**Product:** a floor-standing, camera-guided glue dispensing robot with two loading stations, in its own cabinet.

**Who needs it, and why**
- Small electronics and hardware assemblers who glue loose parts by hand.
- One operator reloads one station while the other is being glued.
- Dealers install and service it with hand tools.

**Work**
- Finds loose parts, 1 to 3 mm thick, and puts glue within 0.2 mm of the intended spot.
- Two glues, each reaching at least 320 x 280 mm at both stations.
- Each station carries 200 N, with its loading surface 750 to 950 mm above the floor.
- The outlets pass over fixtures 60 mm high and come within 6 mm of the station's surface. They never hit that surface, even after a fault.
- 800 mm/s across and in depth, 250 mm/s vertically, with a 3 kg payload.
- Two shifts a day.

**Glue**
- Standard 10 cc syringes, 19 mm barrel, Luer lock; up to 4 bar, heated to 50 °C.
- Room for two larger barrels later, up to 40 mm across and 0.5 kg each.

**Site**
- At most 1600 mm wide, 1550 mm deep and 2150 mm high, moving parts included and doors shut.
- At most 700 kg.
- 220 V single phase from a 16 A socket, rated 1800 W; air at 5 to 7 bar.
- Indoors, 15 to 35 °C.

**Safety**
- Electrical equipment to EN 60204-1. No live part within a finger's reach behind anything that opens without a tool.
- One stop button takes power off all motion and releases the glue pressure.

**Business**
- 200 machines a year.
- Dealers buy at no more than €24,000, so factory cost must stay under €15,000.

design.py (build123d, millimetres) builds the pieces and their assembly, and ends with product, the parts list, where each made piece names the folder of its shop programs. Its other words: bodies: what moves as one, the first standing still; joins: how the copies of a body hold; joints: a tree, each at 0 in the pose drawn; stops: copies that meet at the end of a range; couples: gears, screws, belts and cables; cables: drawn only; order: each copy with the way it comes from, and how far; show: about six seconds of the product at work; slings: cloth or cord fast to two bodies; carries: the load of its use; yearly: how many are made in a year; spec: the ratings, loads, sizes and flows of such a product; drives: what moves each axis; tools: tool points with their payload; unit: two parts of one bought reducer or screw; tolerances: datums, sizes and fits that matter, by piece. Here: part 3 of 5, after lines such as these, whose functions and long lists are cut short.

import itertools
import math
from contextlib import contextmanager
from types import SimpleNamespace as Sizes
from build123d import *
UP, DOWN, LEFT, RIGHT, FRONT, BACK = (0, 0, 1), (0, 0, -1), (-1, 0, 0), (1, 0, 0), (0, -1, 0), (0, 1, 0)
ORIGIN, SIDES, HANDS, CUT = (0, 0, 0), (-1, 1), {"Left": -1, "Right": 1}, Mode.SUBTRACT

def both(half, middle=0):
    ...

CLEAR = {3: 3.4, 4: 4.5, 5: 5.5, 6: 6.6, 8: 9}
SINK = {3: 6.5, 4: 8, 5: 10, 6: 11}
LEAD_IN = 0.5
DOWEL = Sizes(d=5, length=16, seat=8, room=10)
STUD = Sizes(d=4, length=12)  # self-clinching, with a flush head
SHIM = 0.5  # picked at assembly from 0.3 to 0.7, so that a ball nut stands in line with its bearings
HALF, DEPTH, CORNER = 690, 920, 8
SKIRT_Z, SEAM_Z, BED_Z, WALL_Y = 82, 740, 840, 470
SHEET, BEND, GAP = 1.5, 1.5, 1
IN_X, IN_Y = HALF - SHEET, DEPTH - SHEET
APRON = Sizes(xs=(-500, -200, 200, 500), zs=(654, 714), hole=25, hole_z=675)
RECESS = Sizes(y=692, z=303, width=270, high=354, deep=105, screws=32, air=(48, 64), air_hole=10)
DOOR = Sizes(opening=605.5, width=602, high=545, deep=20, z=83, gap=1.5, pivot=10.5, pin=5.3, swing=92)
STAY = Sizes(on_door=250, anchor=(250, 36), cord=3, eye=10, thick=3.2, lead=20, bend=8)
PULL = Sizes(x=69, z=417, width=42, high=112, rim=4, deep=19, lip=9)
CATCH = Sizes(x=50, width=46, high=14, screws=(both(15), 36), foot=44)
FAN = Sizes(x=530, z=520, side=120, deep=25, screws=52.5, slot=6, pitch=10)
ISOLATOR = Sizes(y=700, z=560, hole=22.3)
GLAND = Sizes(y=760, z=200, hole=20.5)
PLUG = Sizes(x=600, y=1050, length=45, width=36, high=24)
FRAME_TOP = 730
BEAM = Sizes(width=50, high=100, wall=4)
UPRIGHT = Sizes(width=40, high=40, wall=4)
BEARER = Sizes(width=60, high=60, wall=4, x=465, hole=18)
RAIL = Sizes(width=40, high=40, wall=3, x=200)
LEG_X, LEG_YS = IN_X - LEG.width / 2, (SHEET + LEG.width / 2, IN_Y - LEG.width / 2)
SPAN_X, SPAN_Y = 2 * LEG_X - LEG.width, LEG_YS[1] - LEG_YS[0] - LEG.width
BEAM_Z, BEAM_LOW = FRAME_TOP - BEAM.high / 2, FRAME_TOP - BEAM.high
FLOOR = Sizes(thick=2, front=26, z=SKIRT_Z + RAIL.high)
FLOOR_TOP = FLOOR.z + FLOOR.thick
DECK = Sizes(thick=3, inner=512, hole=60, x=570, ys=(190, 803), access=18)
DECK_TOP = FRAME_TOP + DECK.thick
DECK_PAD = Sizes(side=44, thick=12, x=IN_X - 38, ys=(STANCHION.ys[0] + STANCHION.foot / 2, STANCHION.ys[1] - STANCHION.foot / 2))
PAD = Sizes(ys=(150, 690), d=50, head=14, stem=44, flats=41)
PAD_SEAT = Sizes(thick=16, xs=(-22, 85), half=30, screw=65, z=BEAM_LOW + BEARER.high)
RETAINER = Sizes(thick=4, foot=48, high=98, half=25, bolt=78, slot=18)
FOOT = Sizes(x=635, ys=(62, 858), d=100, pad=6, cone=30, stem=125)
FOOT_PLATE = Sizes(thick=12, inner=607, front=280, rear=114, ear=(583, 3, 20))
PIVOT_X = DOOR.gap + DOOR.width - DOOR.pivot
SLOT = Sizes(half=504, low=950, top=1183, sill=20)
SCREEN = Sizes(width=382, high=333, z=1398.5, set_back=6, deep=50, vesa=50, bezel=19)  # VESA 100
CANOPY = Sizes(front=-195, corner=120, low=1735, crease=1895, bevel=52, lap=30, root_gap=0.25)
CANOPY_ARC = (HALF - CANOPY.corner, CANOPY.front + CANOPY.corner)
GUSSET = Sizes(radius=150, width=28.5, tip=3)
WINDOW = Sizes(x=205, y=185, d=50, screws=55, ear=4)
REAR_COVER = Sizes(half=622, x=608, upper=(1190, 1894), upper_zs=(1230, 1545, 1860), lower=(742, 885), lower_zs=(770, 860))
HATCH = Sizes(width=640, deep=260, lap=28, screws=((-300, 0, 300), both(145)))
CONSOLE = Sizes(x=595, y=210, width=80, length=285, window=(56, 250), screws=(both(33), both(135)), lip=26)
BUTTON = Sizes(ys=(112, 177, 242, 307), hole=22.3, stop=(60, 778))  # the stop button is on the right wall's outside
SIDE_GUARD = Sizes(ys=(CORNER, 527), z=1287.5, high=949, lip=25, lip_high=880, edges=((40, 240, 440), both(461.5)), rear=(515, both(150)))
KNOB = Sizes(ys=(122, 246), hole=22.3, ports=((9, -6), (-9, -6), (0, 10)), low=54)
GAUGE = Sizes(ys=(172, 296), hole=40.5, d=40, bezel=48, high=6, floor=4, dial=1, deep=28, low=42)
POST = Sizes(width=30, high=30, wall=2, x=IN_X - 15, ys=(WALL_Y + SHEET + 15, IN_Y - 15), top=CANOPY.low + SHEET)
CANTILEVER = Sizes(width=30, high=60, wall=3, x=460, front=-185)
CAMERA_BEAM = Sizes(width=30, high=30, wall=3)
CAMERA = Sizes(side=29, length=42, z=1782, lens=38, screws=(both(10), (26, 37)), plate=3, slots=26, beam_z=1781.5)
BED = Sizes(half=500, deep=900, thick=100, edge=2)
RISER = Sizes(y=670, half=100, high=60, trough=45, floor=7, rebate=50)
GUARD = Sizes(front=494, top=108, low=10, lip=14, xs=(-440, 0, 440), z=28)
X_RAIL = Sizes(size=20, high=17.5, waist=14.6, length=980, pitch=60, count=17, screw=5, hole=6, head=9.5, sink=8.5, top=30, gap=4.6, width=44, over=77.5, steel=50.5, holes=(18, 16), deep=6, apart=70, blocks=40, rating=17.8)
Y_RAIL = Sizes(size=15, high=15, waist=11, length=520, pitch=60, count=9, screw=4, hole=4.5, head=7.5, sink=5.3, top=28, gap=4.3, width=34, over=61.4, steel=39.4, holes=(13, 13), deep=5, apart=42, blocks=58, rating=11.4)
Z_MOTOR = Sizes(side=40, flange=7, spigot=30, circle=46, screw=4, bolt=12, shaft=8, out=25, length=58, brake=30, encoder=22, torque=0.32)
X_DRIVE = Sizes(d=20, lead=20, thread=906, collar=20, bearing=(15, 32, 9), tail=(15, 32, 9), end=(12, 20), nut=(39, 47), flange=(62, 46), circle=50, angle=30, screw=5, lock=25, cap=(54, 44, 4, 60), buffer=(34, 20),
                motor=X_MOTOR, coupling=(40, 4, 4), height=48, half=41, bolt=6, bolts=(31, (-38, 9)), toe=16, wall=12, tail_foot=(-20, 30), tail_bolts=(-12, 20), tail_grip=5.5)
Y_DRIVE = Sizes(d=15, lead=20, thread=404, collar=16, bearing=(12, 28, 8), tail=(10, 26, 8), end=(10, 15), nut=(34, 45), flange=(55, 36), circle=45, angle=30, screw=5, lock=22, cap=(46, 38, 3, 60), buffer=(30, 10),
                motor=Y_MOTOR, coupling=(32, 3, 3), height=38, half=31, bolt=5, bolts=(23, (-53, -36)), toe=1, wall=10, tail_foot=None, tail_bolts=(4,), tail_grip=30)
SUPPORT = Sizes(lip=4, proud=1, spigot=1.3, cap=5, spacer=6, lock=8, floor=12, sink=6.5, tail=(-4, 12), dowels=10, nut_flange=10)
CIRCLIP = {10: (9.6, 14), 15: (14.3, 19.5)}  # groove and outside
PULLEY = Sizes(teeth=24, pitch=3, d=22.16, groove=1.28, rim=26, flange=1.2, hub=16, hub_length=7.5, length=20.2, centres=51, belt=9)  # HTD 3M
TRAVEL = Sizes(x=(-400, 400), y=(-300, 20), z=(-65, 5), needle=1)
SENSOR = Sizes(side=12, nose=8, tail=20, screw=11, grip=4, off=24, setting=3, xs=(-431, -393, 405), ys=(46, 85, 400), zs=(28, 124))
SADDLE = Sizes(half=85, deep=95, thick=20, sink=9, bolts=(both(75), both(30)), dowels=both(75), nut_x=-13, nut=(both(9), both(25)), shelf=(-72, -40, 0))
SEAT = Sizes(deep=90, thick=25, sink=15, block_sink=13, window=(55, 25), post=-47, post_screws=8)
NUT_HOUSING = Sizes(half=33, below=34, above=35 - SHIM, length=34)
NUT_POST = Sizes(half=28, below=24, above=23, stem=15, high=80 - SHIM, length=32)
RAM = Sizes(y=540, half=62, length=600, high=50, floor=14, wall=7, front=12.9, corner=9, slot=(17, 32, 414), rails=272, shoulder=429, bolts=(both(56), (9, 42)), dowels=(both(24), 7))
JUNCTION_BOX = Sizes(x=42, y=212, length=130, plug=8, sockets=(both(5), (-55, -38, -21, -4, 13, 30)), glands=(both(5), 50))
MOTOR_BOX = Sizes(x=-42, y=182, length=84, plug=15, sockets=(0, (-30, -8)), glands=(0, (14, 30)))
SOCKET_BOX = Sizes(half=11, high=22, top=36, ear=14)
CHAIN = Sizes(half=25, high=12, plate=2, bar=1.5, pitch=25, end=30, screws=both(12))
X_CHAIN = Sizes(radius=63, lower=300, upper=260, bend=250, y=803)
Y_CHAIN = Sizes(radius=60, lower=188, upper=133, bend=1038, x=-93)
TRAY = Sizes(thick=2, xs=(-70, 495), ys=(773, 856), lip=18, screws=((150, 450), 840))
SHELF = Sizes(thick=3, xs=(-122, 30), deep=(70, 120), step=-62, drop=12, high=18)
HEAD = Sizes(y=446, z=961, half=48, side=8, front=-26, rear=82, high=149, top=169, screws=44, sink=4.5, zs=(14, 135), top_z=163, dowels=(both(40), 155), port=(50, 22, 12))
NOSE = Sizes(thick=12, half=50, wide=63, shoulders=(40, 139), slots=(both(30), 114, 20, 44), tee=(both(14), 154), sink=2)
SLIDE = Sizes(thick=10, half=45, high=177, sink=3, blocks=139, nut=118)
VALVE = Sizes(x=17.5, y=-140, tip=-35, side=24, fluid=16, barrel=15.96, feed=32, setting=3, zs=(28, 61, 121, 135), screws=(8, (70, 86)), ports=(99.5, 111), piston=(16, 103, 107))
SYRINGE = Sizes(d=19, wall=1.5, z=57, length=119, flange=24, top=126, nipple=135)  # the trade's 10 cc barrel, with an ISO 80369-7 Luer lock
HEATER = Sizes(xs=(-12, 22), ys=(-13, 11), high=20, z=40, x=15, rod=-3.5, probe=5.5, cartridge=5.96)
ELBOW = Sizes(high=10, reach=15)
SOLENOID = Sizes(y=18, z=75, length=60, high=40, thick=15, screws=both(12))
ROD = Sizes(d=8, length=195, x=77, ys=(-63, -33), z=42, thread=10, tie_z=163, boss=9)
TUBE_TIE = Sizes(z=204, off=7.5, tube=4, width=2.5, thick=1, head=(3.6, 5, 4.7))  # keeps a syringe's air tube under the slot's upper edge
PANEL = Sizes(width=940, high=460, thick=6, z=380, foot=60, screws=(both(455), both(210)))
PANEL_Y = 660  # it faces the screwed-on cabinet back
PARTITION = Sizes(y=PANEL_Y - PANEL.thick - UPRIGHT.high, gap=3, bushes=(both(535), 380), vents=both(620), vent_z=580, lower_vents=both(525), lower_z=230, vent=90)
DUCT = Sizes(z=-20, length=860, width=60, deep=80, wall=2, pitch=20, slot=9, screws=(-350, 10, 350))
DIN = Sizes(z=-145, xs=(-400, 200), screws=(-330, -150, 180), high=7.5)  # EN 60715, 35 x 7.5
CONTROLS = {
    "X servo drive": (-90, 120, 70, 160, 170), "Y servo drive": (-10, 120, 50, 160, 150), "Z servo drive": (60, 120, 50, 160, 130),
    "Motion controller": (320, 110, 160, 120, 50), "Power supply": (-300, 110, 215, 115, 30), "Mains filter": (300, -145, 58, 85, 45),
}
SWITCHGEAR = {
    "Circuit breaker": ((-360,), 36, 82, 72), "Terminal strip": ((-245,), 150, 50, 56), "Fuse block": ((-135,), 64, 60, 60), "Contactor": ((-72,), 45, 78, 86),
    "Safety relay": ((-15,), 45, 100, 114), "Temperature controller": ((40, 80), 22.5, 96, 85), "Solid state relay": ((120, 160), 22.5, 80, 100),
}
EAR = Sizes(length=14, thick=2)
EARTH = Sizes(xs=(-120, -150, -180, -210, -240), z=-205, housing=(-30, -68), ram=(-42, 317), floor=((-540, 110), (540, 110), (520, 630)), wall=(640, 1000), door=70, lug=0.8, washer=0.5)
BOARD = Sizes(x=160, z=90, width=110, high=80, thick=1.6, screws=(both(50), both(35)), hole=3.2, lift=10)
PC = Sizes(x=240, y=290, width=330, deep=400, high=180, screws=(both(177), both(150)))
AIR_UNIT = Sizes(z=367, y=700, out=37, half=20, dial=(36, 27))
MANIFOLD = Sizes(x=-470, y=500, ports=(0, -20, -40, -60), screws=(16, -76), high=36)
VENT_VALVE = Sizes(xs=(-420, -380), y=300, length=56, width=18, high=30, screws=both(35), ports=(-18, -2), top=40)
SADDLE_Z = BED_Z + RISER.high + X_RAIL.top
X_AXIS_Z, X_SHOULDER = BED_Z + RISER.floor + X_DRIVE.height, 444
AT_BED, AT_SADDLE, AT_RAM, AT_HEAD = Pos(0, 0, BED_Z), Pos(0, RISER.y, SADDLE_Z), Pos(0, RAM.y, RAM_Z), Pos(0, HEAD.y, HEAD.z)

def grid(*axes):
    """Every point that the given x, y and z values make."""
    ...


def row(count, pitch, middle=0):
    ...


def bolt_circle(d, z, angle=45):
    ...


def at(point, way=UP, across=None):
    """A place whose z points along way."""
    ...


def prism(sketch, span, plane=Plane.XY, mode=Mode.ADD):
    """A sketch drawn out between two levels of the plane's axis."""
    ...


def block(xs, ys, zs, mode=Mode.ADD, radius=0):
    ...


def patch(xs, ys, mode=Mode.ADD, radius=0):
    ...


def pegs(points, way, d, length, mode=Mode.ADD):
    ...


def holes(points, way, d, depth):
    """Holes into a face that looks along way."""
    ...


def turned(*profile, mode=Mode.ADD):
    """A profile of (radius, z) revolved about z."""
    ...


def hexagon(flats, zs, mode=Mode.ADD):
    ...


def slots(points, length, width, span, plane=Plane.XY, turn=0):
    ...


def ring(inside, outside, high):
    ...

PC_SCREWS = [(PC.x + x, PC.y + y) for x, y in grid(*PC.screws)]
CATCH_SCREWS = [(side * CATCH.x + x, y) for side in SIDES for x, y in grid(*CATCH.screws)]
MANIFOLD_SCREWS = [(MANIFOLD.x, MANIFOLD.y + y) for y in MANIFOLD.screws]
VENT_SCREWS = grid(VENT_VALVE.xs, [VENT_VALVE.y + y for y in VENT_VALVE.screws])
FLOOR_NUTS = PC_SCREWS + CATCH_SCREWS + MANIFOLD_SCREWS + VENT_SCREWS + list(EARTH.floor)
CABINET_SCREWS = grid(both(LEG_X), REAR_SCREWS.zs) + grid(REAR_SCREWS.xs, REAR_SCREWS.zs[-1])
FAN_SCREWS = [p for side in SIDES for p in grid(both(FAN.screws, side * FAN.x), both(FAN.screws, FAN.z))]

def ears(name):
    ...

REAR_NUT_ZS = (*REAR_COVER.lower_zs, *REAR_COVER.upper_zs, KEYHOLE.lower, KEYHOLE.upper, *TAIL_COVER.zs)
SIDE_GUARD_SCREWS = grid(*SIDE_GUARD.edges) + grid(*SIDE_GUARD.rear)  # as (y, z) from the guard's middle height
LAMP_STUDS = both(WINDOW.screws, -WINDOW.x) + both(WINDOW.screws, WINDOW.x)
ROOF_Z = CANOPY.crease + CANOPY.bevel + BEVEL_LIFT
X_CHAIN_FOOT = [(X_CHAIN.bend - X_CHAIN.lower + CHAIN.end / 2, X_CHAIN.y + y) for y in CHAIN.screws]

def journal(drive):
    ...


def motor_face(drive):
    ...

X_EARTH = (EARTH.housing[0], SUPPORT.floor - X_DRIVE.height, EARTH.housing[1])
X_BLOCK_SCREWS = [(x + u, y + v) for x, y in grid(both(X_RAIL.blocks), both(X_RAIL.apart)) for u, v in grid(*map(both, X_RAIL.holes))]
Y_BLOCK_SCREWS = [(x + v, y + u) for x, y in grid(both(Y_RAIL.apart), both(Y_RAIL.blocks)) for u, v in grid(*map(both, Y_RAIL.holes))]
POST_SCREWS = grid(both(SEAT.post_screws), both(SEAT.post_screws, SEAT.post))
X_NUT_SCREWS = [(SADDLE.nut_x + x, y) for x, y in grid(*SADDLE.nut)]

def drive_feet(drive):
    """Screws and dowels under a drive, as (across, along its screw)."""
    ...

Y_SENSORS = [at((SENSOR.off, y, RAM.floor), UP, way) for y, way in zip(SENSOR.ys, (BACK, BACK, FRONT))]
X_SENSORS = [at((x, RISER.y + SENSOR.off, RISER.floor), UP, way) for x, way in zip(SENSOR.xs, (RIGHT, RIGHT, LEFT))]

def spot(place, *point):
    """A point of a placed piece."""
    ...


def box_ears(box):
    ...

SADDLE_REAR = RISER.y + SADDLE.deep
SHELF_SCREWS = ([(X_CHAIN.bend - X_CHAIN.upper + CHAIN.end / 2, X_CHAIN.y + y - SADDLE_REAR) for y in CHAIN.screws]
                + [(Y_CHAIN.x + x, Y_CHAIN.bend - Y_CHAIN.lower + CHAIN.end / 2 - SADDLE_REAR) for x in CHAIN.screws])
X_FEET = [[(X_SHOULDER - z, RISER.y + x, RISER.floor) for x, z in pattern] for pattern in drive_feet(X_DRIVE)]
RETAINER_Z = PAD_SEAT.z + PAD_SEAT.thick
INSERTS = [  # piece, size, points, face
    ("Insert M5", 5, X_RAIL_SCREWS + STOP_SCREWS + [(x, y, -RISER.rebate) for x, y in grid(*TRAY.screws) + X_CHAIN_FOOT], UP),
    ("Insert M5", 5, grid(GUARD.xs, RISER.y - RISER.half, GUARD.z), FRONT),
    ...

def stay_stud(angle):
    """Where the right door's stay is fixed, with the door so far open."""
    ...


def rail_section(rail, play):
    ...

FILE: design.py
def make_carriage(rail):
    with BuildPart() as carriage:
        block(both(rail.steel / 2), both(rail.width / 2), (rail.gap, rail.top))
        block(both(rail.over / 2), both(rail.width / 2 - 0.5), (rail.gap, rail.top - 0.8))  # end caps and wipers
        prism(rail_section(rail, 0.15), both(rail.over), Plane.YZ, CUT)
        holes(grid(*map(both, rail.holes), rail.top), UP, rail.screw, rail.deep)
    return carriage.part


def make_ball_screw(drive):  # its ball track is left off
    r, j, e, back = drive.d / 2, drive.bearing[0] / 2, drive.end[0] / 2, -journal(drive)
    tip, far = back - drive.end[1], drive.thread
    with BuildPart() as screw:
        turned((0, tip), (e - LEAD_IN, tip), (e, tip + LEAD_IN), (e, back), (j - LEAD_IN, back), (j, back + LEAD_IN), (j, 0), (r, 0), (r, far - LEAD_IN), (r - LEAD_IN, far), (0, far))
        pegs([ORIGIN], UP, drive.collar, SUPPORT.cap)  # a plain collar, on which the inner rings bear all round
        if drive.tail:
            k, groove = drive.tail[0] / 2, far + drive.tail[2]
            turned((0, far), (k, far), (k, groove), (CIRCLIP[2 * k][0] / 2, groove), (CIRCLIP[2 * k][0] / 2, groove + 1.1), (k, groove + 1.1), (k, groove + 2.5), (k - LEAD_IN, groove + 3), (0, groove + 3))
    return screw.part


def make_ball_nut(drive):
    """Its flange seats on z = 0."""
    t, r, end = SUPPORT.nut_flange, drive.nut[0] / 2 - 0.02, drive.nut[1] - SUPPORT.nut_flange
    with BuildPart() as nut:
        with BuildSketch():
            Circle(drive.flange[0] / 2)
            Rectangle(*drive.flange, mode=Mode.INTERSECT)
        extrude(amount=-t)
        turned((0, 0), (r, 0), (r, end - LEAD_IN), (r - LEAD_IN, end), (0, end))
        holes(grid(0, 0, end), UP, drive.d, drive.nut[1])
        holes(bolt_circle(drive.circle, 0, drive.angle), UP, CLEAR[drive.screw], t)
    return nut.part


def make_inner_ring(size):
    """With its balls; it sits 0.01 tight on the k5 journal."""
    bore, outside, width = size
    depth, middle = (outside - bore) / 2, (outside + bore) / 4
    with BuildPart() as inner:
        add(ring(bore - 0.01, bore + 0.64 * depth, width))
        with Locations((0, 0, width / 2)), PolarLocations(middle, 9, 20):
            Sphere(0.27 * depth)
    return inner.part


def make_outer_ring(size):
    bore, outside, width = size
    depth, middle = (outside - bore) / 2, (outside + bore) / 4
    with BuildPart() as outer:
        with BuildSketch(Plane.XZ):
            patch((outside / 2 - 0.32 * depth, outside / 2), (0, width))
            with Locations((middle, width / 2)):
                Circle(0.27 * depth + 0.05, mode=CUT)
        revolve(axis=Axis.Z)
    return outer.part


def make_lock_nut(drive):
    with BuildPart() as nut:
        add(ring(drive.bearing[0], drive.lock, SUPPORT.lock))
        with PolarLocations(drive.lock / 2, 4):
            Box(3, 3, 2 * SUPPORT.lock, mode=CUT)
    return nut.part


def make_circlip(drive):  # DIN 471
    groove, outside = CIRCLIP[drive.tail[0]]
    with BuildPart() as clip:
        add(ring(groove, outside, 1))
        block(both(1), (0, outside), (0, 1), CUT)
    return clip.part


def make_buffer(drive):
    return ring(drive.collar + 2, *drive.buffer)


def clamp_screws(drive):
    """Where the heads of a coupling's two screws bear."""
    outside, gap, _ = drive.coupling
    return grid((outside + drive.motor.shaft) / 4 - 0.25, 4, both(gap / 2 + drive.end[1] - 5))


def make_coupling(drive):
    """Two slit hubs and a disc pack, about the gap between the shafts."""
    outside, gap, screw = drive.coupling
    r, end = outside / 2, gap / 2 + drive.end[1]
    with BuildPart() as coupling:
        turned((0, -end), (r, -end), (r, -3), (r - 3, -3), (r - 3, -0.5), (r, -0.5), (r, 0.5), (r - 3, 0.5), (r - 3, 3), (r, 3), (r, end), (0, end))
        holes(grid(0, 0, end), UP, drive.end[0], end)
        holes(grid(0, 0, -end), DOWN, drive.motor.shaft, end)
        for side in SIDES:
            block((0, r), both(0.5), (side * 3, side * end), CUT)
        pegs(clamp_screws(drive), BACK, SINK[screw], r, CUT)
        holes(clamp_screws(drive), BACK, CLEAR[screw], 4)
        holes(clamp_screws(drive), BACK, screw, r + 4)
    return coupling.part


def motor_case(motor, zs):
    with BuildSketch() as section:
        Rectangle(motor.side, motor.side)
        Rectangle(motor.circle - 2 * motor.screw - 1, motor.circle - 2 * motor.screw - 1, rotation=45, mode=Mode.INTERSECT)
    prism(section.sketch, zs)


def motor_plugs(motor):
    """The middles of the power and encoder plugs, on the motor's -x side."""
    return grid(-motor.side / 2 - 6, 0, (16 - motor.length, -motor.length - motor.brake - motor.encoder / 2))


def make_motor(motor):
    """Flange and stator; the shaft leaves along +z from the face z = 0."""
    half = motor.side / 2
    with BuildPart() as stator:
        block(both(half), both(half), (-motor.flange, 0), radius=2)
        motor_case(motor, (-motor.length, 0))
        turned((0, 0), (motor.spigot / 2 - 0.02, 0), (motor.spigot / 2 - 0.02, 2.5), (motor.spigot / 2 - LEAD_IN, 3), (0, 3))
        with Locations(motor_plugs(motor)[0]):
            Box(12, 12, 18)
        holes(bolt_circle(motor.circle, 0), UP, CLEAR[motor.screw], motor.flange)
        holes(grid(0, 0, 3), UP, motor.shaft + 0.1, motor.length + 3)
        holes(grid(0, 0, -12), UP, half + 1, motor.length - 22)
    return stator.part


def make_rotor(motor):
    r, core, tail = motor.shaft / 2, motor.side / 4, -motor.length - motor.brake - 6
    with BuildPart() as rotor:
        turned((0, tail), (r, tail), (r, 10.3 - motor.length), (core, 10.3 - motor.length), (core, -12.3), (r, -12.3), (r, motor.out - LEAD_IN), (r - LEAD_IN, motor.out), (0, motor.out))
    return rotor.part


def make_encoder(motor):
    top = -motor.length - motor.brake
    with BuildPart() as encoder:
        motor_case(motor, (top - motor.encoder, top))
        with Locations(motor_plugs(motor)[1]):
            Box(12, 12, 16)
        holes(grid(0, 0, top), UP, motor.shaft + 8, 10)
    return encoder.part


def make_z_brake():
    with BuildPart() as brake:
        motor_case(Z_MOTOR, (-Z_MOTOR.length - Z_MOTOR.brake, -Z_MOTOR.length))
        holes(grid(0, 0, -Z_MOTOR.length), UP, Z_MOTOR.shaft + 1, Z_MOTOR.brake)
    return brake.part


def make_pulley():
    s = PULLEY
    with BuildPart() as pulley:
        with BuildSketch(Plane.XY.offset(s.hub_length)):
            Circle(s.d / 2)
            with PolarLocations(s.d / 2, s.teeth):
                SlotOverall(2 * s.groove, 2, mode=CUT)
        extrude(amount=s.length - s.hub_length)
        pegs(grid(0, 0, (s.hub_length, s.length - s.flange)), UP, s.rim, s.flange)
        pegs([ORIGIN], UP, s.hub, s.hub_length)
        holes([ORIGIN], DOWN, Z_MOTOR.shaft, s.length)
        for way in (RIGHT, BACK):
            pegs(grid(0, 0, s.hub_length / 2), way, 4, s.hub, CUT)
    return pulley.part


def make_belt():  # its teeth are left off
    with BuildPart() as belt:
        with BuildSketch():
            SlotCenterToCenter(PULLEY.centres, PULLEY.d + 2.4, rotation=90)
            SlotCenterToCenter(PULLEY.centres, PULLEY.d, rotation=90, mode=CUT)
        extrude(amount=PULLEY.belt / 2, both=True)
    return belt.part


def make_sensor():
    with BuildPart() as sensor:
        block((-SENSOR.nose, SENSOR.tail), both(SENSOR.side / 2), (0, SENSOR.side), radius=1)
        for width, floor in ((CLEAR[3], 0), (SINK[3], SENSOR.grip)):
            slots([(SENSOR.screw, 0)], width + SENSOR.setting, width, (floor, SENSOR.side))
    return sensor.part


def make_chain(chain):  # the shelf between cables and tubes, and the combs at each end, are left off
    """About the centre of its bend, which lies toward +x. Links with crossbars, and a foot at each end."""
    r, h, inner = chain.radius, CHAIN.high, CHAIN.half - CHAIN.plate
    length = chain.lower + math.pi * r + chain.upper - 2 * CHAIN.end
    count = round(length / CHAIN.pitch)

    def along(k):
        s = CHAIN.end + k * length / count - chain.lower
        turn = min(max(s / r, 0), math.pi)
        return Rot(0, 0, math.degrees(turn)) * Pos(s - turn * r, -r)

    with BuildSketch() as cheek:
        SlotOverall(2 * (chain.lower + 2 * (r + h)), 2 * (r + h), align=(Align.MAX, Align.CENTER))
        with Locations((-2 * h, 0)):
            SlotOverall(4 * chain.lower, 2 * (r - h), align=(Align.MAX, Align.CENTER), mode=CUT)
    with BuildSketch() as links:
        add(Pos(r + h, 0) * cheek.sketch)
        patch((-4 * chain.lower, -chain.lower), (-2 * r, 0), CUT)
        patch((-4 * chain.lower, -chain.upper), (0, 2 * r), CUT)
        with Locations(*(along(k) for k in range(count + 1))):
            Polygon((0, 3), (2.5, h + 1), (-2.5, h + 1), align=None, mode=CUT)
            Polygon((0, -3), (-1, -h - 1), (1, -h - 1), align=None, mode=CUT)
    with BuildSketch() as bars:
        with Locations(*(along(k + 0.5) * Pos(0, side * (h - CHAIN.bar)) for k in range(count) for side in SIDES)):
            Rectangle(13, CHAIN.bar)
    with BuildPart() as band:
        for side in SIDES:
            prism(links.sketch, (side * inner, side * CHAIN.half), Plane.XZ)
        prism(bars.sketch, both(inner), Plane.XZ)
        for x, z in ((-chain.lower, -r - h), (-chain.upper, r - h)):
            block((x, x + CHAIN.end - 4), both(inner), (z, z + CHAIN.plate))
            holes(grid(x + CHAIN.end / 2, CHAIN.screws, z), DOWN, CLEAR[5], CHAIN.plate)
    return band.part


# ======== Bought parts: dispensing. A valve's zero is its nozzle's tip

def make_valve_fluid_body():
    low, top = VALVE.zs[:2]
    r = VALVE.barrel / 2
    with BuildPart() as body:
        turned((0, 0), (0.8, 0), (0.8, 12), (3, 15), (4, low), (r - LEAD_IN, low), (r, low + LEAD_IN), (r, top), (4, top), (4, top + 6), (0, top + 6))
        block(both(4), (0, VALVE.feed), (50, 58))
        pegs(grid(0, VALVE.feed, 50), UP, 10, 13)
        turned((0, 0), (0.3, 0), (0.3, low + 2), (2.5, low + 2), (2.5, 57), (1.05, 57), (1.05, top + 6), (0, top + 6), mode=CUT)
        pegs(grid(0, 0, 54), BACK, 2.5, VALVE.feed, CUT)
        pegs(grid(0, VALVE.feed, 52), UP, 4, 11, CUT)
    return body.part


def make_valve_cylinder(side):
    """Its slots level the two tips: at the stroke's end both are let down on a 5 mm gauge on a work plate, then the screws are tightened."""
    _, low, top, dial = VALVE.zs
    bore, _, piston_top = VALVE.piston
    with BuildPart() as cylinder:
        block(both(VALVE.side / 2), both(VALVE.side / 2), (low, top), radius=1)
        turned((0, top), (3, top), (3, top + 4), (5.5, top + 4), (5.5, dial - 1), (4.5, dial), (0, dial))
        turned((0, low), (4, low), (4, low + 7), (1.05, low + 7), (1.05, 96), (bore / 2, 96), (bore / 2, 114), (2, 114), (2, piston_top + TRAVEL.needle), (0, piston_top + TRAVEL.needle), mode=CUT)
        holes(grid(side * VALVE.side / 2, 0, VALVE.ports), (side, 0, 0), 5, 6)
        slots(grid(both(VALVE.screws[0]), VALVE.screws[1]), CLEAR[3] + VALVE.setting, CLEAR[3], both(VALVE.side / 2), Plane.YZ, 90)
    return cylinder.part


def make_valve_needle():
    bore, low, top = VALVE.piston
    with BuildPart() as needle:
        turned((0, VALVE.zs[0] + 2), (1, VALVE.zs[0] + 2), (1, low), (bore / 2 - 0.05, low), (bore / 2 - 0.05, top), (0, top))
    return needle.part


def make_syringe():
    s, r = SYRINGE, SYRINGE.d / 2
    with BuildPart() as barrel:
        turned((1, 0), (2, 0), (2, 6), (4, 6), (r, 13), (r, s.length), (s.flange / 2, s.length), (s.flange / 2, s.top), (3, s.top), (3, s.nipple), (1, s.nipple),
               (1, s.length), (r - s.wall, s.length), (r - s.wall, 14), (1, 8))
    return barrel.part


def make_air_elbow():
    """M5 stud along -z; the tube leaves along +x."""
    with BuildPart() as elbow:
        pegs([ORIGIN], DOWN, 5, 3.5)
        hexagon(8, (0, 4))
        pegs([ORIGIN], UP, 7, ELBOW.high)
        pegs(grid(-4.5, 0, ELBOW.high), RIGHT, 9, ELBOW.reach + 4.5)
    return elbow.part


def make_bulkhead_elbow():
    with BuildPart() as elbow:
        pegs([ORIGIN], DOWN, 12, 7)
        hexagon(14, (0, 4))
        pegs([ORIGIN], UP, 8, ELBOW.high)
        pegs(grid(-5, 0, ELBOW.high), RIGHT, 10, ELBOW.reach + 5)
    return elbow.part


def make_tube_tie():
    """A cable tie in a figure of eight, about the rod; the tube crosses along y, on its -x side."""
    s, (out, along, high) = TUBE_TIE, TUBE_TIE.head
    eye = grid(-s.off, -s.width / 2, 0)
    with BuildPart() as tie:
        pegs(grid(0, 0, -s.width / 2), UP, ROD.d + 2 * s.thick, s.width)
        pegs(eye, BACK, s.tube + 2 * s.thick, s.width)
        block((0, ROD.d / 2 + out), both(along / 2), both(high / 2))
        holes(grid(0, 0, high / 2), UP, ROD.d, high)
        holes(eye, FRONT, s.tube, s.width)
    return tie.part


def make_solenoid_valve():
    """About its middle: two outlets in front, the inlet on top, the coil's plug behind."""
    s = SOLENOID
    with BuildPart() as valve:
        block(both(s.thick / 2), (-s.length / 2, s.length / 2 - 12), both(s.high / 2), radius=1)
        block(both(s.thick / 2 - 1), (0, s.length / 2), (-12, 16), radius=1)
        pegs(grid(0, -s.length / 2, both(8, 4)), FRONT, 9, 8)
        pegs(grid(0, 0, s.high / 2), UP, 9, 5)
        holes(grid(s.thick / 2, s.screws, 0), RIGHT, CLEAR[3], s.thick)
    return valve.part


def make_air_tee():
    with BuildPart() as tee:
        block(both(19), both(5), (0, SENSOR.grip), radius=2)
        block(both(9), both(7), (0, 24), radius=2)
        holes(grid(NOSE.tee[0], 0, 0), DOWN, CLEAR[3], SENSOR.grip)
    return tee.part


def make_socket_box(size):
    """With its keyed plugs in place."""
    s = SOCKET_BOX
    with BuildPart() as box:
        block(both(s.half - 4), both(size.length / 2 + s.ear), (0, SENSOR.grip), radius=2)
        block(both(s.half), both(size.length / 2), (0, s.high), radius=2)
        pegs(grid(*size.sockets, 0), UP, size.plug, s.top)
        pegs(grid(*size.glands, 0), UP, size.plug + 1, s.high + 6)
        holes(grid(0, box_ears(size), 0), DOWN, CLEAR[3], SENSOR.grip)
    return box.part


def make_cartridge_heater():
    with BuildPart() as heater:
        pegs([ORIGIN], DOWN, HEATER.cartridge, 20)
    return heater.part


def make_temperature_probe():
    with BuildPart() as probe:
        pegs([ORIGIN], DOWN, 3, 5)
        hexagon(5.5, (0, 5))
    return probe.part


# ======== Where each copy goes, and in what order
# Frame and housing are each coated after their last weld, before anything is screwed on

PLACES, BODIES, JOINS, ORDER = {}, {"frame": []}, [], []
OPEN_STEPS, OPEN_BODY = [ORDER], ["frame"]


def heading(place, way=UP):
    """A direction of a placed piece."""
    return [round(b - a, 6) for a, b in zip(spot(place, *ORIGIN), spot(place, *way))]


def fit(pieces, places, way=UP, travel=60, join=None, **step):
    """One step for each place. pieces is a name, or the parts of a unit with their bodies; way counts in the place's own axes."""
    pieces = pieces if isinstance(pieces, dict) else dict.fromkeys([pieces] if isinstance(pieces, str) else pieces)
    fitted = []
    for place in places if isinstance(places, list) else [places]:
        unit = []
        for piece, body in pieces.items():
            PLACES.setdefault(piece, []).append(place)
            unit.append(f"{piece}-{len(PLACES[piece])}")
            BODIES.setdefault(body or OPEN_BODY[-1], []).append(unit[-1])
        OPEN_STEPS[-1].append({"put": unit, **(step or {"from": heading(place, way), "travel": travel})})
        fitted.append(unit[0])
    if join:
        joined(join[0], fitted, *join[1:])
    return fitted


def joined(how, copies, *partners):
    """Joins copies to partners pair by pair; the shorter list repeats."""
    for others in partners:
        pairs = zip(copies, itertools.cycle(others)) if len(copies) >= len(others) else zip(itertools.cycle(copies), others)
        JOINS.extend([a, b, how] for a, b in pairs)


def on(points, way=UP, frame=Location(), across=None):
    return [frame * at(point, way, across) for point in points]


def screws(kind, size, length, points, way=UP, frame=Location(), body=None, locked=False, **step):
    fit({f"{kind} screw M{size}x{length}" + " with thread lock" * (locked or kind == "Set"): body}, on(points, way, frame), travel=length + size + 5, **step)


def clinch(piece, places, sheet):
    fit(piece, places, DOWN if piece == "Stud" else UP, join=("press", sheet))  # the sheet flows into an undercut of the shank, which is drawn plain


def flipped(x, y, z):
    """A left and a right copy; the left one is turned over."""
    return [Pos(-x, y, z) * Rot(0, 180, 0), Pos(x, y, z)]


@contextmanager
def group(name, way=UP, travel=100, body=None, **step):
    """What is fitted inside is built on the bench, then goes in as one."""
    OPEN_STEPS.append([])
    OPEN_BODY.append(body or OPEN_BODY[-1])
    yield
    OPEN_BODY.pop()
    ORDER.append({"group": name, "steps": OPEN_STEPS.pop()})
    OPEN_STEPS[-1].append({"put": ["@" + name], **(step or {"from": way, "travel": travel})})


# ---- Base frame and its skins
AT_RECESS = at((RECESS.deep - IN_X, RECESS.y, RECESS.z), LEFT, FRONT)
AT_AIR_UNIT = AT_RECESS * Pos(RECESS.y - AIR_UNIT.y, AIR_UNIT.z - RECESS.z, SHEET)


def build_frame():
    leg_z, rail_z, plate_z = (FRAME_TOP + SKIRT_Z) / 2, SKIRT_Z + RAIL.high / 2, SKIRT_Z - FOOT_PLATE.thick / 2
    long_rails = fit("Long rail", on(grid(0, both((SPAN_Y + RAIL.width) / 2, DEPTH / 2), rail_z)))
    inner_rails = fit("Cross rail", on(grid(both(RAIL.x), DEPTH / 2, rail_z), across=BACK), join=("weld", long_rails[:1], long_rails[1:]))
    front_legs = fit("Front leg", on(grid(both(LEG_X), LEG_YS[0], leg_z), BACK, across=UP), RIGHT, join=("weld", long_rails[:1]))
    rear_legs = fit("Rear leg", on(grid(both(LEG_X), LEG_YS[1], leg_z), BACK, across=UP), RIGHT, join=("weld", long_rails[1:]))
    to_legs = ("weld", front_legs, rear_legs)
    fit("Cross rail", on(grid(both(IN_X - RAIL.width / 2), DEPTH / 2, rail_z), across=BACK), DOWN, join=to_legs)
    with group("floor", UP, FRAME_TOP):
        floor = fit("Floor", Pos(0, 0, FLOOR.z), join=("weld", long_rails, inner_rails))
        clinch("Clinch nut M4", on([(x, y, FLOOR.z) for x, y in FLOOR_NUTS], DOWN), floor)
    uprights = fit("Upright", on(grid(PANEL.screws[0], PARTITION.y + UPRIGHT.high / 2, (BEAM_LOW + FLOOR_TOP) / 2), BACK, across=UP), join=("weld", floor))
    partition = fit("Partition", Pos(0, PARTITION.y), travel=FRAME_TOP, join=("weld", uprights, floor))
    rear_beam = fit("Rear beam", Pos(0, IN_Y - BEAM.width / 2, BEAM_Z), BACK, join=("weld", rear_legs))
    side_beams = fit("Side beam", on(grid(both(IN_X - BEARER.width / 2), DEPTH / 2, FRAME_TOP - BEARER.high / 2), across=BACK), travel=80, join=to_legs)
    bearers = fit("Bearer", on(grid(both(BEARER.x), DEPTH / 2, BEAM_LOW + BEARER.high / 2), across=BACK), LEFT, DEPTH, ("weld", uprights, rear_beam))
    front_beam = fit("Front beam", Pos(0, SHEET + BEAM.width / 2, BEAM_Z), FRONT, join=("weld", front_legs, bearers))
    for side, bearer in zip(SIDES, bearers):
        fit("Pad seat", on(grid(side * BEARER.x, PAD.ys, PAD_SEAT.z), across=(side, 0, 0)), join=("weld", [bearer]))
    decks = fit("Deck", flipped(DECK.x, 0, DECK_TOP - DECK.thick / 2), BACK, DEPTH, ("weld", side_beams, front_beam, rear_beam))
    for side, deck in zip(SIDES, decks):
        fit("Deck pad", on(grid(side * DECK_PAD.x, DECK_PAD.ys, DECK_TOP)), join=("weld", [deck]))
    fit("Front foot plate", flipped(FOOT.x, FOOT.ys[0], plate_z), FRONT, 300, ("weld", front_legs))
    fit("Rear foot plate", flipped(FOOT.x, FOOT.ys[1], plate_z), BACK, 130, ("weld", rear_legs))
    front_panel = fit("Front panel", Location(), FRONT, join=("weld", front_legs))
    with group("left side", LEFT, 130):
        recess = fit("Recess", AT_RECESS)
        clinch("Clinch nut M4", on(grid(both(RECESS.screws), 30, -SHEET), DOWN, AT_AIR_UNIT), recess)
        fit("Left panel", at((-IN_X, 0, 0), LEFT, FRONT), join=("weld", recess, front_legs[:1], rear_legs[:1]))
    fit("Right panel", at((IN_X, 0, 0), RIGHT), join=("weld", front_legs[1:], rear_legs[1:]))
    screws("Button", 4, 6, grid(APRON.xs, 0, APRON.zs), FRONT)
    fit("Apron bush", at((0, 0, APRON.hole_z), FRONT), travel=70, join=("snap", front_beam))
    for (hand, side), deck in zip(HANDS.items(), decks):
        fit("Deck bush", Pos(side * DECK.x, DECK.ys[0], DECK_TOP), join=("snap", [deck]))
        fit(f"{hand} deck seal", Pos(side * DECK.x, DECK.ys[1], DECK_TOP), join=("snap", [deck]))
        fit(f"{hand} partition seal", at((side * PARTITION.bushes[0][1], PARTITION.y - SHEET, PARTITION.bushes[1]), FRONT), join=("snap", partition))
    fit("Tube grommet", AT_RECESS * Pos(-RECESS.air[0], RECESS.air[1], SHEET), travel=120, join=("snap", recess))
    for k, (x, y) in enumerate(grid(both(FOOT.x), FOOT.ys), 1):
        with group(f"foot {k}", DOWN, 70):
            fit(("Foot", "Foot pad"), Pos(x, y))
            fit("Jam nut", at((x, y, SKIRT_Z - FOOT_PLATE.thick), DOWN), DOWN, 80)


# ---- Granite
def build_bed():
    for k, (x, y) in enumerate(grid(both(BEARER.x), PAD.ys), 1):
        with group(f"jack {k}"):
            fit("Levelling pad", Pos(x, y, SEAM_Z))
            fit("Jam nut", Pos(x, y, RETAINER_Z), DOWN)
    for side in SIDES:
        fit("Retainer", on(grid(side * BED.half, PAD.ys, RETAINER_Z), across=(side, 0, 0)), path=[(0, 70, 0), (-side * 60, 0, 0), (0, 0, 100)])
        screws("Cap", 8, 16, grid(side * (BEARER.x + PAD_SEAT.screw), PAD.ys, RETAINER_Z + RETAINER.thick))
    with group("granite", UP, 300):
        granite = fit("Granite bed", AT_BED)
        for piece, _, points, way in INSERTS:
            fit(piece, on(points, way, AT_BED), travel=90, join=("glue", granite))
    for side in SIDES:
        screws("Cap", 8, 16, grid(side * (BED.half + RETAINER.thick), PAD.ys, RETAINER_Z + RETAINER.bolt), (side, 0, 0))


# ---- Screw drives
AT_X_DRIVE = at((X_SHOULDER, RISER.y, X_AXIS_Z), LEFT, FRONT)
AT_Y_DRIVE = AT_RAM * at((0, RAM.shoulder, RAM.floor + Y_DRIVE.height), FRONT)
AT_Z_DRIVE = AT_HEAD * at((0, 0, HEAD.high + SUPPORT.proud), DOWN)
AT_X_NUT = AT_X_DRIVE * Pos(0, 0, X_SHOULDER - SADDLE.nut_x - NUT_HOUSING.length / 2)
AT_Y_NUT = AT_Y_DRIVE * Pos(0, 0, RAM.y + RAM.shoulder - RISER.y - SEAT.post - NUT_POST.length / 2)
AT_Z_NUT = AT_HEAD * at((0, 0, SLIDE.nut), DOWN)
AT_X_MOTOR, AT_Y_MOTOR = AT_X_DRIVE * Pos(0, 0, motor_face(X_DRIVE)), AT_Y_DRIVE * Pos(0, 0, motor_face(Y_DRIVE))
AT_Z_MOTOR = AT_HEAD * Pos(0, PULLEY.centres, HEAD.top)
AT_X_EARTH = Pos(spot(AT_X_DRIVE, *X_EARTH))


def build_screw_drive(axis, drive, frame, housing, nut_place, nut_holder, nut_body):
    """The fixed bearing pair, the screw with its nut, and the tail bearing if there is one."""
    turning, width = f"{axis.lower()} screw", drive.bearing[2]
    fit(housing, frame)
    on_screw = ("press", [f"{axis} ball screw-1"])
    fit({f"{axis} bearing inner ring": turning, f"{axis} bearing outer ring": None}, on(grid(0, 0, (-2 * width, -width)), UP, frame), join=on_screw)
    cap = fit(f"{axis} bearing cap", frame)
    screws("Cap", drive.cap[2], 2 * drive.cap[2] + 4, bolt_circle(drive.cap[1], SUPPORT.cap, drive.cap[3]), UP, frame)
    fit(f"{axis} buffer", frame * Pos(0, 0, SUPPORT.cap), join=("glue", cap))
    with group(f"{axis} screw and nut", heading(frame), 90, nut_body):
        fit({f"{axis} ball screw": turning}, frame)
        fit(f"{axis} ball nut", nut_place)
        OPEN_STEPS[-1][0]["put"] += OPEN_STEPS[-1].pop()["put"]  # the nut never leaves its screw
        fit(nut_holder, nut_place, travel=drive.thread)
        screws("Cap", drive.screw, 20, bolt_circle(drive.circle, -SUPPORT.nut_flange, drive.angle), DOWN, nut_place)
    fit({f"{axis} spacer": turning}, frame * at((0, 0, -2 * width), DOWN), travel=90)
    fit({f"{axis} lock nut": turning}, frame * at((0, 0, -2 * width - SUPPORT.spacer), DOWN), travel=90)
    if drive.tail:
        end = frame * Pos(0, 0, drive.thread)
        with group(f"{axis} tail", heading(frame), 50):
            support = fit(f"{axis} tail support", end)
            fit(f"{axis} buffer", end * at((0, 0, SUPPORT.tail[0]), DOWN), join=("glue", support))
        fit({f"{axis} tail inner ring": turning, f"{axis} tail outer ring": None}, end, join=on_screw)
        fit({f"{axis} circlip": turning}, end * Pos(0, 0, drive.tail[2]), join=("snap", [f"{axis} ball screw-1"]))


def fit_motor(axis, motor, place, rotor_body):
    parts = {f"{axis} motor": None, f"{axis} encoder": None, f"{axis} rotor": rotor_body, **({"Z brake": None} if motor.brake else {})}
    fit(parts, place, DOWN)
    screws("Cap", motor.screw, motor.bolt, bolt_circle(motor.circle, -motor.flange), DOWN, place)

def couple_motor(axis, drive, place):
    turning, (_, gap, screw) = f"{axis.lower()} screw", drive.coupling
    middle = place * Pos(0, 0, drive.motor.out + gap / 2)
    fit({f"{axis} coupling": turning}, middle, DOWN, 80, ("clamp", [f"{axis} ball screw-1", f"{axis} rotor-1"]))
    fit_motor(axis, drive.motor, place, turning)
    screws("Cap", screw, 2 * screw + 4, clamp_screws(drive), BACK, middle, turning)


def bolt_drive(drive, frame, lengths):
    screws("Cap", drive.bolt, lengths[0], grid(both(drive.bolts[0]), SUPPORT.floor - SUPPORT.sink - drive.height, drive.bolts[1]), BACK, frame)
    screws("Cap", drive.bolt, lengths[1], grid(both(drive.bolts[0]), drive.tail_grip - drive.height, [drive.thread + z for z in drive.tail_bolts]), BACK, frame)


def fit_rails(axis, rail, places, length, middle, body):
    """Each rail is screwed down, then takes two blocks from its end."""
    for place in places:
        fit(f"{axis} rail", place)
        screws("Cap", rail.screw, length, grid(row(rail.count, rail.pitch), 0, rail.high - rail.sink), UP, place)
        fit({f"{axis} block": body}, on(grid(both(rail.blocks, middle), 0, 0), UP, place), RIGHT, rail.length / 2 - middle + rail.blocks + rail.over / 2 + 5)


def fit_dowels(points, way, frame, holders, body=None):
    """Round pins at the first half of the points; their partners are diamond pins, relieved along the line between the two."""
    pairs = len(points) // 2
    places = [place * Pos(0, 0, -DOWEL.seat) for place in on(points, way, frame, tuple(Vector(points[pairs]) - Vector(points[0])))]
    joined("press", fit({"Dowel": body}, places[:pairs], travel=70) + fit({"Diamond pin": body}, places[pairs:], travel=70), holders)  # m6 in H7, drawn at size


def fit_lug(place):
    """On bare metal, which is masked for coating."""
    fit("Earth lug", place)
    fit("Toothed washer", place * Pos(0, 0, EARTH.lug))
    return place * Pos(0, 0, EARTH.lug + EARTH.washer)


def fit_earth(places):
    for place in places:
        screws("Button", 4, 8, [ORIGIN], UP, fit_lug(place))


def earth_on_stud(stud):
    fit("Nut", fit_lug(stud * Pos(0, 0, SHEET)), travel=20)


def build_x_axis():
    fit_rails("X", X_RAIL, on(grid(0, both(X_RAIL.apart, RISER.y), RISER.high), UP, AT_BED), 20, 0, "saddle")
    fit_sensors([AT_BED * place for place in X_SENSORS])
    fit_dowels(X_FEET[1], UP, AT_BED, [f"Dowel bush-{k}" for k in range(1, 5)])
    with group("X drive"):
        build_screw_drive("X", X_DRIVE, AT_X_DRIVE, "X drive housing", AT_X_NUT, "X nut housing", "saddle")
        couple_motor("X", X_DRIVE, AT_X_MOTOR)
    bolt_drive(X_DRIVE, AT_X_DRIVE, (20, 20))
    fit_earth([AT_X_EARTH])
    fit({"X nut shim": "saddle"}, AT_SADDLE * Pos(SADDLE.nut_x, 0, -SHIM))
    saddle = fit({"Saddle": "saddle"}, AT_SADDLE)
    screws("Cap", 5, 16, [(x, y, SADDLE.thick - SADDLE.sink) for x, y in X_BLOCK_SCREWS], UP, AT_SADDLE, "saddle")
    screws("Cap", 6, 20, [(x, y, SADDLE.thick - SADDLE.sink) for x, y in X_NUT_SCREWS], UP, AT_SADDLE, "saddle")
    fit_dowels(grid(SADDLE.dowels, 0, SADDLE.thick), UP, AT_SADDLE, saddle, "saddle")


def fit_sensors(places):
    for place in places:
        fit("Limit sensor", place)
        screws("Cap", 3, 10, grid(SENSOR.screw, 0, SENSOR.grip), UP, place)


AT_JUNCTION_BOX, AT_MOTOR_BOX = (AT_RAM * Pos(box.x, box.y, RAM.floor) for box in (JUNCTION_BOX, MOTOR_BOX))
AT_RAM_EARTH = AT_RAM * at((*EARTH.ram, RAM.floor), UP, LEFT)


def build_ram():
    at_seat = AT_SADDLE * Pos(0, 0, SADDLE.thick)
    with group("ram", body="ram"):
        ram = fit("Ram", AT_RAM)
        fit_rails("Y", Y_RAIL, on(grid(both(Y_RAIL.apart), RAM.rails, 0), DOWN, AT_RAM, BACK), 20, RISER.y - RAM.y - RAM.rails, "saddle")
        fit_sensors([AT_RAM * place for place in Y_SENSORS])
        fit_earth([AT_RAM_EARTH])
        fit_dowels([(x, RAM.shoulder - z, RAM.floor) for x, z in drive_feet(Y_DRIVE)[1]], UP, AT_RAM, ram)
        fit_dowels(grid(RAM.dowels[0], 0, RAM.dowels[1]), FRONT, AT_RAM, ram)
        with group("Y drive"):
            build_screw_drive("Y", Y_DRIVE, AT_Y_DRIVE, "Y drive housing", AT_Y_NUT, "Y nut post", "saddle")
            couple_motor("Y", Y_DRIVE, AT_Y_MOTOR)
        bolt_drive(Y_DRIVE, AT_Y_DRIVE, (16, 40))
        for piece, box, place in (("Junction box", JUNCTION_BOX, AT_JUNCTION_BOX), ("Motor socket box", MOTOR_BOX, AT_MOTOR_BOX)):
            fit(piece, place)
            screws("Cap", 3, 10, grid(0, box_ears(box), SENSOR.grip), UP, place)
        fit({"Y nut shim": "saddle"}, at_seat * Pos(0, SEAT.post, SEAT.thick), DOWN)
        fit({"Ram seat": "saddle"}, at_seat, DOWN)
        screws("Cap", 4, 16, [(x, y, SEAT.block_sink) for x, y in Y_BLOCK_SCREWS], DOWN, at_seat, "saddle")
        screws("Cap", 5, 20, [(x, y, SEAT.sink) for x, y in POST_SCREWS], DOWN, at_seat, "saddle")
    screws("Cap", 6, 20, grid(*SADDLE.bolts, SEAT.thick - SEAT.sink), UP, at_seat, "saddle")


# ---- Guard and cable chains
AT_SHELF = Pos(0, SADDLE_REAR, SADDLE_Z)
SHELF_TOP = SADDLE_Z - SHELF.drop
AT_X_CHAIN = Pos(X_CHAIN.bend, X_CHAIN.y, SHELF_TOP + CHAIN.high - X_CHAIN.radius)
AT_Y_CHAIN = at((Y_CHAIN.x, Y_CHAIN.bend, SHELF_TOP + CHAIN.high + Y_CHAIN.radius), UP, BACK)


def bolt_chain(points, top, thick, frame, body):
    """A chain's moving end, bolted through a bracket whose upper face is at top."""
    screws("Button", 5, 12, [(x, y, top + CHAIN.plate) for x, y in points], UP, frame, body)
    fit({"Nyloc nut M5": body}, on([(x, y, top - thick) for x, y in points], DOWN, frame), travel=15)


def build_chains():
    at_guard, at_rebate = AT_BED * Pos(0, RISER.y - RISER.half), AT_BED * Pos(0, 0, -RISER.rebate)
    fit("Rail guard", at_guard, FRONT)
    screws("Button", 5, 12, grid(GUARD.xs, -SHEET, GUARD.z), FRONT, at_guard)
    fit("Chain tray", at_rebate * Pos(0, X_CHAIN.y), BACK, 160)
    screws("Button", 5, 12, grid(*TRAY.screws, TRAY.thick), UP, at_rebate)
    fit("X chain", AT_X_CHAIN, path=[(0, 0, 25), (0, 400, 0)])
    screws("Button", 5, 12, [(x, y, TRAY.thick + CHAIN.plate) for x, y in X_CHAIN_FOOT], UP, at_rebate)
    fit({"Chain shelf": "saddle"}, AT_SHELF, LEFT, 200)
    screws("Cap", 5, 16, grid(SADDLE.shelf, SHELF.thick, SADDLE.thick / 2), BACK, AT_SHELF, "saddle", locked=True)
    bolt_chain(SHELF_SCREWS[:2], -SHELF.drop, SHELF.thick, AT_SHELF, "saddle")
    fit({"Y chain": "saddle"}, AT_Y_CHAIN)
    bolt_chain(SHELF_SCREWS[2:], -SHELF.drop, SHELF.thick, AT_SHELF, "saddle")


# ---- Cabinet
AT_PANEL = at((0, PANEL_Y, PANEL.z), BACK, LEFT)
AT_BOARD = AT_PANEL * Pos(BOARD.x, BOARD.z, BOARD.lift)
AT_PC, AT_MANIFOLD = Pos(PC.x, PC.y, FLOOR_TOP), Pos(MANIFOLD.x, MANIFOLD.y, FLOOR_TOP)
AT_ISOLATOR, AT_GLAND = (at((HALF, fitting.y, fitting.z), RIGHT) for fitting in (ISOLATOR, GLAND))
AT_EARTHS, AT_PLUG = on(grid(EARTH.xs, EARTH.z, 0), UP, AT_PANEL, LEFT), Pos(PLUG.x, PLUG.y, PLUG.high / 2)
AT_FLOOR_EARTHS, AT_WALL_STUD = on([(x, y, FLOOR_TOP) for x, y in EARTH.floor]), at((EARTH.wall[0], DEPTH, EARTH.wall[1]), FRONT, LEFT)
AT_DOOR_STUDS = {side: at((side * (PIVOT_X - EARTH.door), DOOR.pivot, DOOR.z), UP, (0, -side, 0)) for side in SIDES}
AT_FANS = on(grid(both(FAN.x), IN_Y, FAN.z), FRONT)
AT_VENT_VALVES = on(grid(VENT_VALVE.xs, VENT_VALVE.y, FLOOR_TOP))


def fit_operator(head, contacts, place, **way_in):
    """A 22 mm operator from outside; its nut and contact block from behind."""
    fit(head, place)
    fit("Panel nut", place * at((0, 0, -SHEET), DOWN), **way_in)
    fit(contacts, place, DOWN, **way_in)


def build_cabinet():
    with group("electrical plate", BACK, 300):
        fit("Electrical plate", AT_PANEL)
        fit("Wire duct", AT_PANEL * Pos(0, DUCT.z))
        screws("Button", 4, 8, grid(DUCT.screws, DUCT.z, DUCT.wall), UP, AT_PANEL)
        rail = fit("DIN rail", AT_PANEL * Pos(0, DIN.z))
        screws("Button", 4, 8, grid(DIN.screws, DIN.z, 1), UP, AT_PANEL)
        fit_earth(AT_EARTHS)
        fit("Standoff", on(grid(*BOARD.screws, -BOARD.lift), UP, AT_BOARD))
        fit("Driver board", AT_BOARD)
        screws("Button", 3, 8, grid(*BOARD.screws, BOARD.thick), UP, AT_BOARD)
        for name, (x, z, *_) in CONTROLS.items():
            fit(name, AT_PANEL * Pos(x, z), travel=200)
            screws("Button", 4, 8, [(*ear, EAR.thick) for ear in ears(name)], UP, AT_PANEL)
        for name, (xs, *_) in SWITCHGEAR.items():
            fit(name, on(grid(xs, DIN.z, 0), UP, AT_PANEL), travel=200, join=("snap", rail))
    screws("Button", 4, 12, grid(*PANEL.screws, 0), UP, AT_PANEL)
    fit_earth(AT_FLOOR_EARTHS)
    fit("Air manifold", AT_MANIFOLD, FRONT, DEPTH)
    fit("Vent valve", AT_VENT_VALVES, FRONT, DEPTH)
    fit("Industrial PC", AT_PC, FRONT, DEPTH)
    fit("Door catch", on(grid(both(CATCH.x), 0, FLOOR_TOP)), FRONT)
    screws("Button", 4, 8, [(x, y, FLOOR_TOP + EAR.thick) for x, y in MANIFOLD_SCREWS + VENT_SCREWS + PC_SCREWS])
    screws("Button", 4, 8, [(x, y, FLOOR_TOP + EAR.thick) for x, y in CATCH_SCREWS], path=[(0, 0, 40), (0, -100, 0)])
    with group("air unit", LEFT, 120):
        fit("Air unit", AT_AIR_UNIT)
        fit(("Air gauge", "Air gauge dial"), AT_AIR_UNIT * Pos(0, 0, AIR_UNIT.out + AIR_UNIT.half), join=("crimp", ["Air gauge dial-1"]))
        fit("Air plug", AT_AIR_UNIT * at((AIR_UNIT.half, 0, AIR_UNIT.out), RIGHT))
    screws("Button", 4, 8, grid(both(RECESS.screws), 30, EAR.thick), UP, AT_AIR_UNIT)
    by_the_back = [(-140, 0, 0), (0, 300, 0)]
    fit_operator("Isolator handle", "Isolator contacts", AT_ISOLATOR, path=by_the_back)
    fit("Cable gland", AT_GLAND)
    fit("Gland nut", AT_GLAND * at((0, 0, -SHEET), DOWN), path=by_the_back)
    fit("Mains plug", AT_PLUG)


def close_cabinet():
    with group("cabinet back", BACK):
        fit("Cabinet back", Pos(0, DEPTH))
        fit("Fan", AT_FANS)
        screws("Button", 4, 10, [(x, DEPTH, z) for x, z in FAN_SCREWS], BACK)
    screws("Button", 4, 6, [(x, DEPTH, z) for x, z in CABINET_SCREWS], BACK)


def build_doors():
    by_the_top = [(0, 60, 0), (0, 0, FRAME_TOP)]
    for hand, side in HANDS.items():
        pivots = [at((side * PIVOT_X, DOOR.pivot, z), way) for z, way in ((SKIRT_Z, UP), (BEAM_LOW, DOWN))]
        stud, anchor = ((side * x, y) for x, y in (stay_stud(0), STAY.anchor))
        top = at((*stud, DOOR.z + DOOR.high), DOWN)
        fit("Hinge washer", pivots, path=[(0, -60, 0)])
        with group(f"{hand} door", FRONT, body=f"{hand.lower()} door"):
            leaf = fit(f"{hand} door", at((side * PIVOT_X, 0, DOOR.z), BACK, LEFT))
            clinch("Stud", [top, AT_DOOR_STUDS[side]], leaf)
            fit("Door pull", at((side * PULL.x, 0, PULL.z), FRONT, (side, 0, 0)), join=("snap", leaf))
            earth_on_stud(AT_DOOR_STUDS[side])
            fit("Door stay", at(spot(top, 0, 0, SHEET), UP, tuple(Vector(anchor) - Vector(stud))), path=[(0, 0, -15), (0, 60, 0)])
            fit("Nyloc nut M4", top * Pos(0, 0, SHEET + STAY.thick), travel=20)
        for pivot in pivots:
            fit("Hinge pin", pivot, path=[heading(pivot, (0, 0, 120)), (-side * 240, 0, 0), *by_the_top])
        fit("Button screw M4x8 with thread lock", at((*anchor, BEAM_LOW - STAY.thick), DOWN), path=[(0, 0, -120), *by_the_top])


# ---- Housing and canopy
AT_MONITOR = at((0, WALL_Y + SCREEN.set_back, SCREEN.z), FRONT)
AT_CAMERAS, AT_LAMPS = on(grid(both(WINDOW.x), WINDOW.y, CAMERA.z)), on(grid(both(WINDOW.x), WINDOW.y, POST.top))
AT_BUTTONS, AT_REGULATORS = on(grid(CONSOLE.x, BUTTON.ys, BED_Z + SHEET)), on(grid(-CONSOLE.x, KNOB.ys, BED_Z + SHEET))
AT_STOP = at((HALF, *BUTTON.stop), RIGHT)
AT_GAUGES = on(grid(-CONSOLE.x, GAUGE.ys, BED_Z + SHEET))


def weld_housing():
    top_z, arc = POST.top - POST.high / 2, (WALL_Y - GUSSET.radius, CANOPY.low - GUSSET.radius)
    front_posts, rear_posts = (fit("Post", on(grid(both(POST.x), y, (POST.top + DECK_TOP) / 2), BACK, across=UP)) for y in POST.ys)
    fit("Side tie", on(grid(both(POST.x), sum(POST.ys) / 2, top_z), across=BACK), join=("weld", front_posts, rear_posts))
    lintel = fit("Cross tube", Pos(0, POST.ys[0], SLOT.top + CORNER + POST.high / 2), FRONT, join=("weld", front_posts))
    front_tube, rear_tube = (fit("Cross tube", Pos(0, y, top_z), join=("weld", posts)) for y, posts in zip(POST.ys, (front_posts, rear_posts)))
    cantilevers = fit("Cantilever", on(grid(both(CANTILEVER.x), (IN_Y + CANTILEVER.front) / 2, POST.top + CANTILEVER.high / 2), across=BACK), join=("weld", front_tube, rear_tube))
    fit("Camera beam", Pos(0, WINDOW.y + (CAMERA.side + CAMERA_BEAM.width) / 2 + CAMERA.plate, CAMERA.beam_z), join=("weld", cantilevers))
    wall = fit("Front wall", AT_BED * Pos(0, WALL_Y), FRONT, 700, ("weld", front_posts, lintel, front_tube))
    fit("Monitor bracket", Pos(0, WALL_Y + SHEET, SCREEN.z), BACK, 500, ("weld", wall))
    with group("ceiling", DOWN, 60):
        ceiling = fit("Ceiling", Pos(0, 0, CANOPY.low), join=("weld", cantilevers))
        clinch("Stud", on(grid(LAMP_STUDS, WINDOW.y, CANOPY.low)), ceiling)
    screws("Button", 3, 6, grid(both(CANTILEVER.x), WINDOW.y, CANOPY.low), DOWN)
    cheeks = fit("Gusset cheek", on(grid(both(IN_X - GUSSET.width + SHEET / 2), *arc)), FRONT, 700, ("weld", wall, ceiling))
    strips = fit("Gusset strip", on(grid(both(IN_X - GUSSET.width / 2), *arc)), FRONT, 700, ("weld", cheeks))
    walls = []
    for (hand, side), strip, front_post, rear_post in zip(HANDS.items(), strips, front_posts, rear_posts):
        with group(f"{hand} wall", path=[(0, STUD.length, 0), (side * 220, 0, 0)]):
            walls += fit(f"{hand} wall", AT_BED * Pos(side * HALF, 0), join=("weld", [strip, front_post, rear_post]))
            clinch("Clinch nut M4", on(grid(side * REAR_COVER.x, IN_Y, REAR_NUT_ZS), FRONT), walls[-1:])
            clinch("Clinch nut M4", on([(side * IN_X, y, SIDE_GUARD.z + z) for y, z in SIDE_GUARD_SCREWS], (-side, 0, 0)), walls[-1:])
            if side > 0:
                clinch("Stud", AT_WALL_STUD, walls[-1:])
        with group(f"{hand} console", UP, 60):
            place = AT_BED * Pos(side * CONSOLE.x, CONSOLE.y)
            top = fit(f"{hand} console", place, join=("weld", walls[-1:], wall))
            clinch("Clinch nut M3", on(grid(*CONSOLE.screws, -SHEET), DOWN, place), top)
    fascia = fit("Fascia", Pos(0, 0, CANOPY.low), FRONT, 200, ("weld", walls))
    with group("roof"):
        roof = fit("Roof", Pos(0, 0, ROOF_Z), join=("weld", walls, fascia))
        clinch("Clinch nut M4", on(grid(*HATCH.screws, -SHEET), DOWN, Pos(0, WINDOW.y, ROOF_Z)), roof)
    fit("Roof back", Pos(0, DEPTH, ROOF_Z - CANOPY.bevel) * Rot(0, 0, 180) * Rot(45, 0, 0), join=("weld", roof))
    fit("Roof corner", [Pos(side * CANOPY_ARC[0], CANOPY_ARC[1], CANOPY.crease) * Rot(0, 0, side * 45 - 90) for side in SIDES], travel=80, join=("weld", roof))
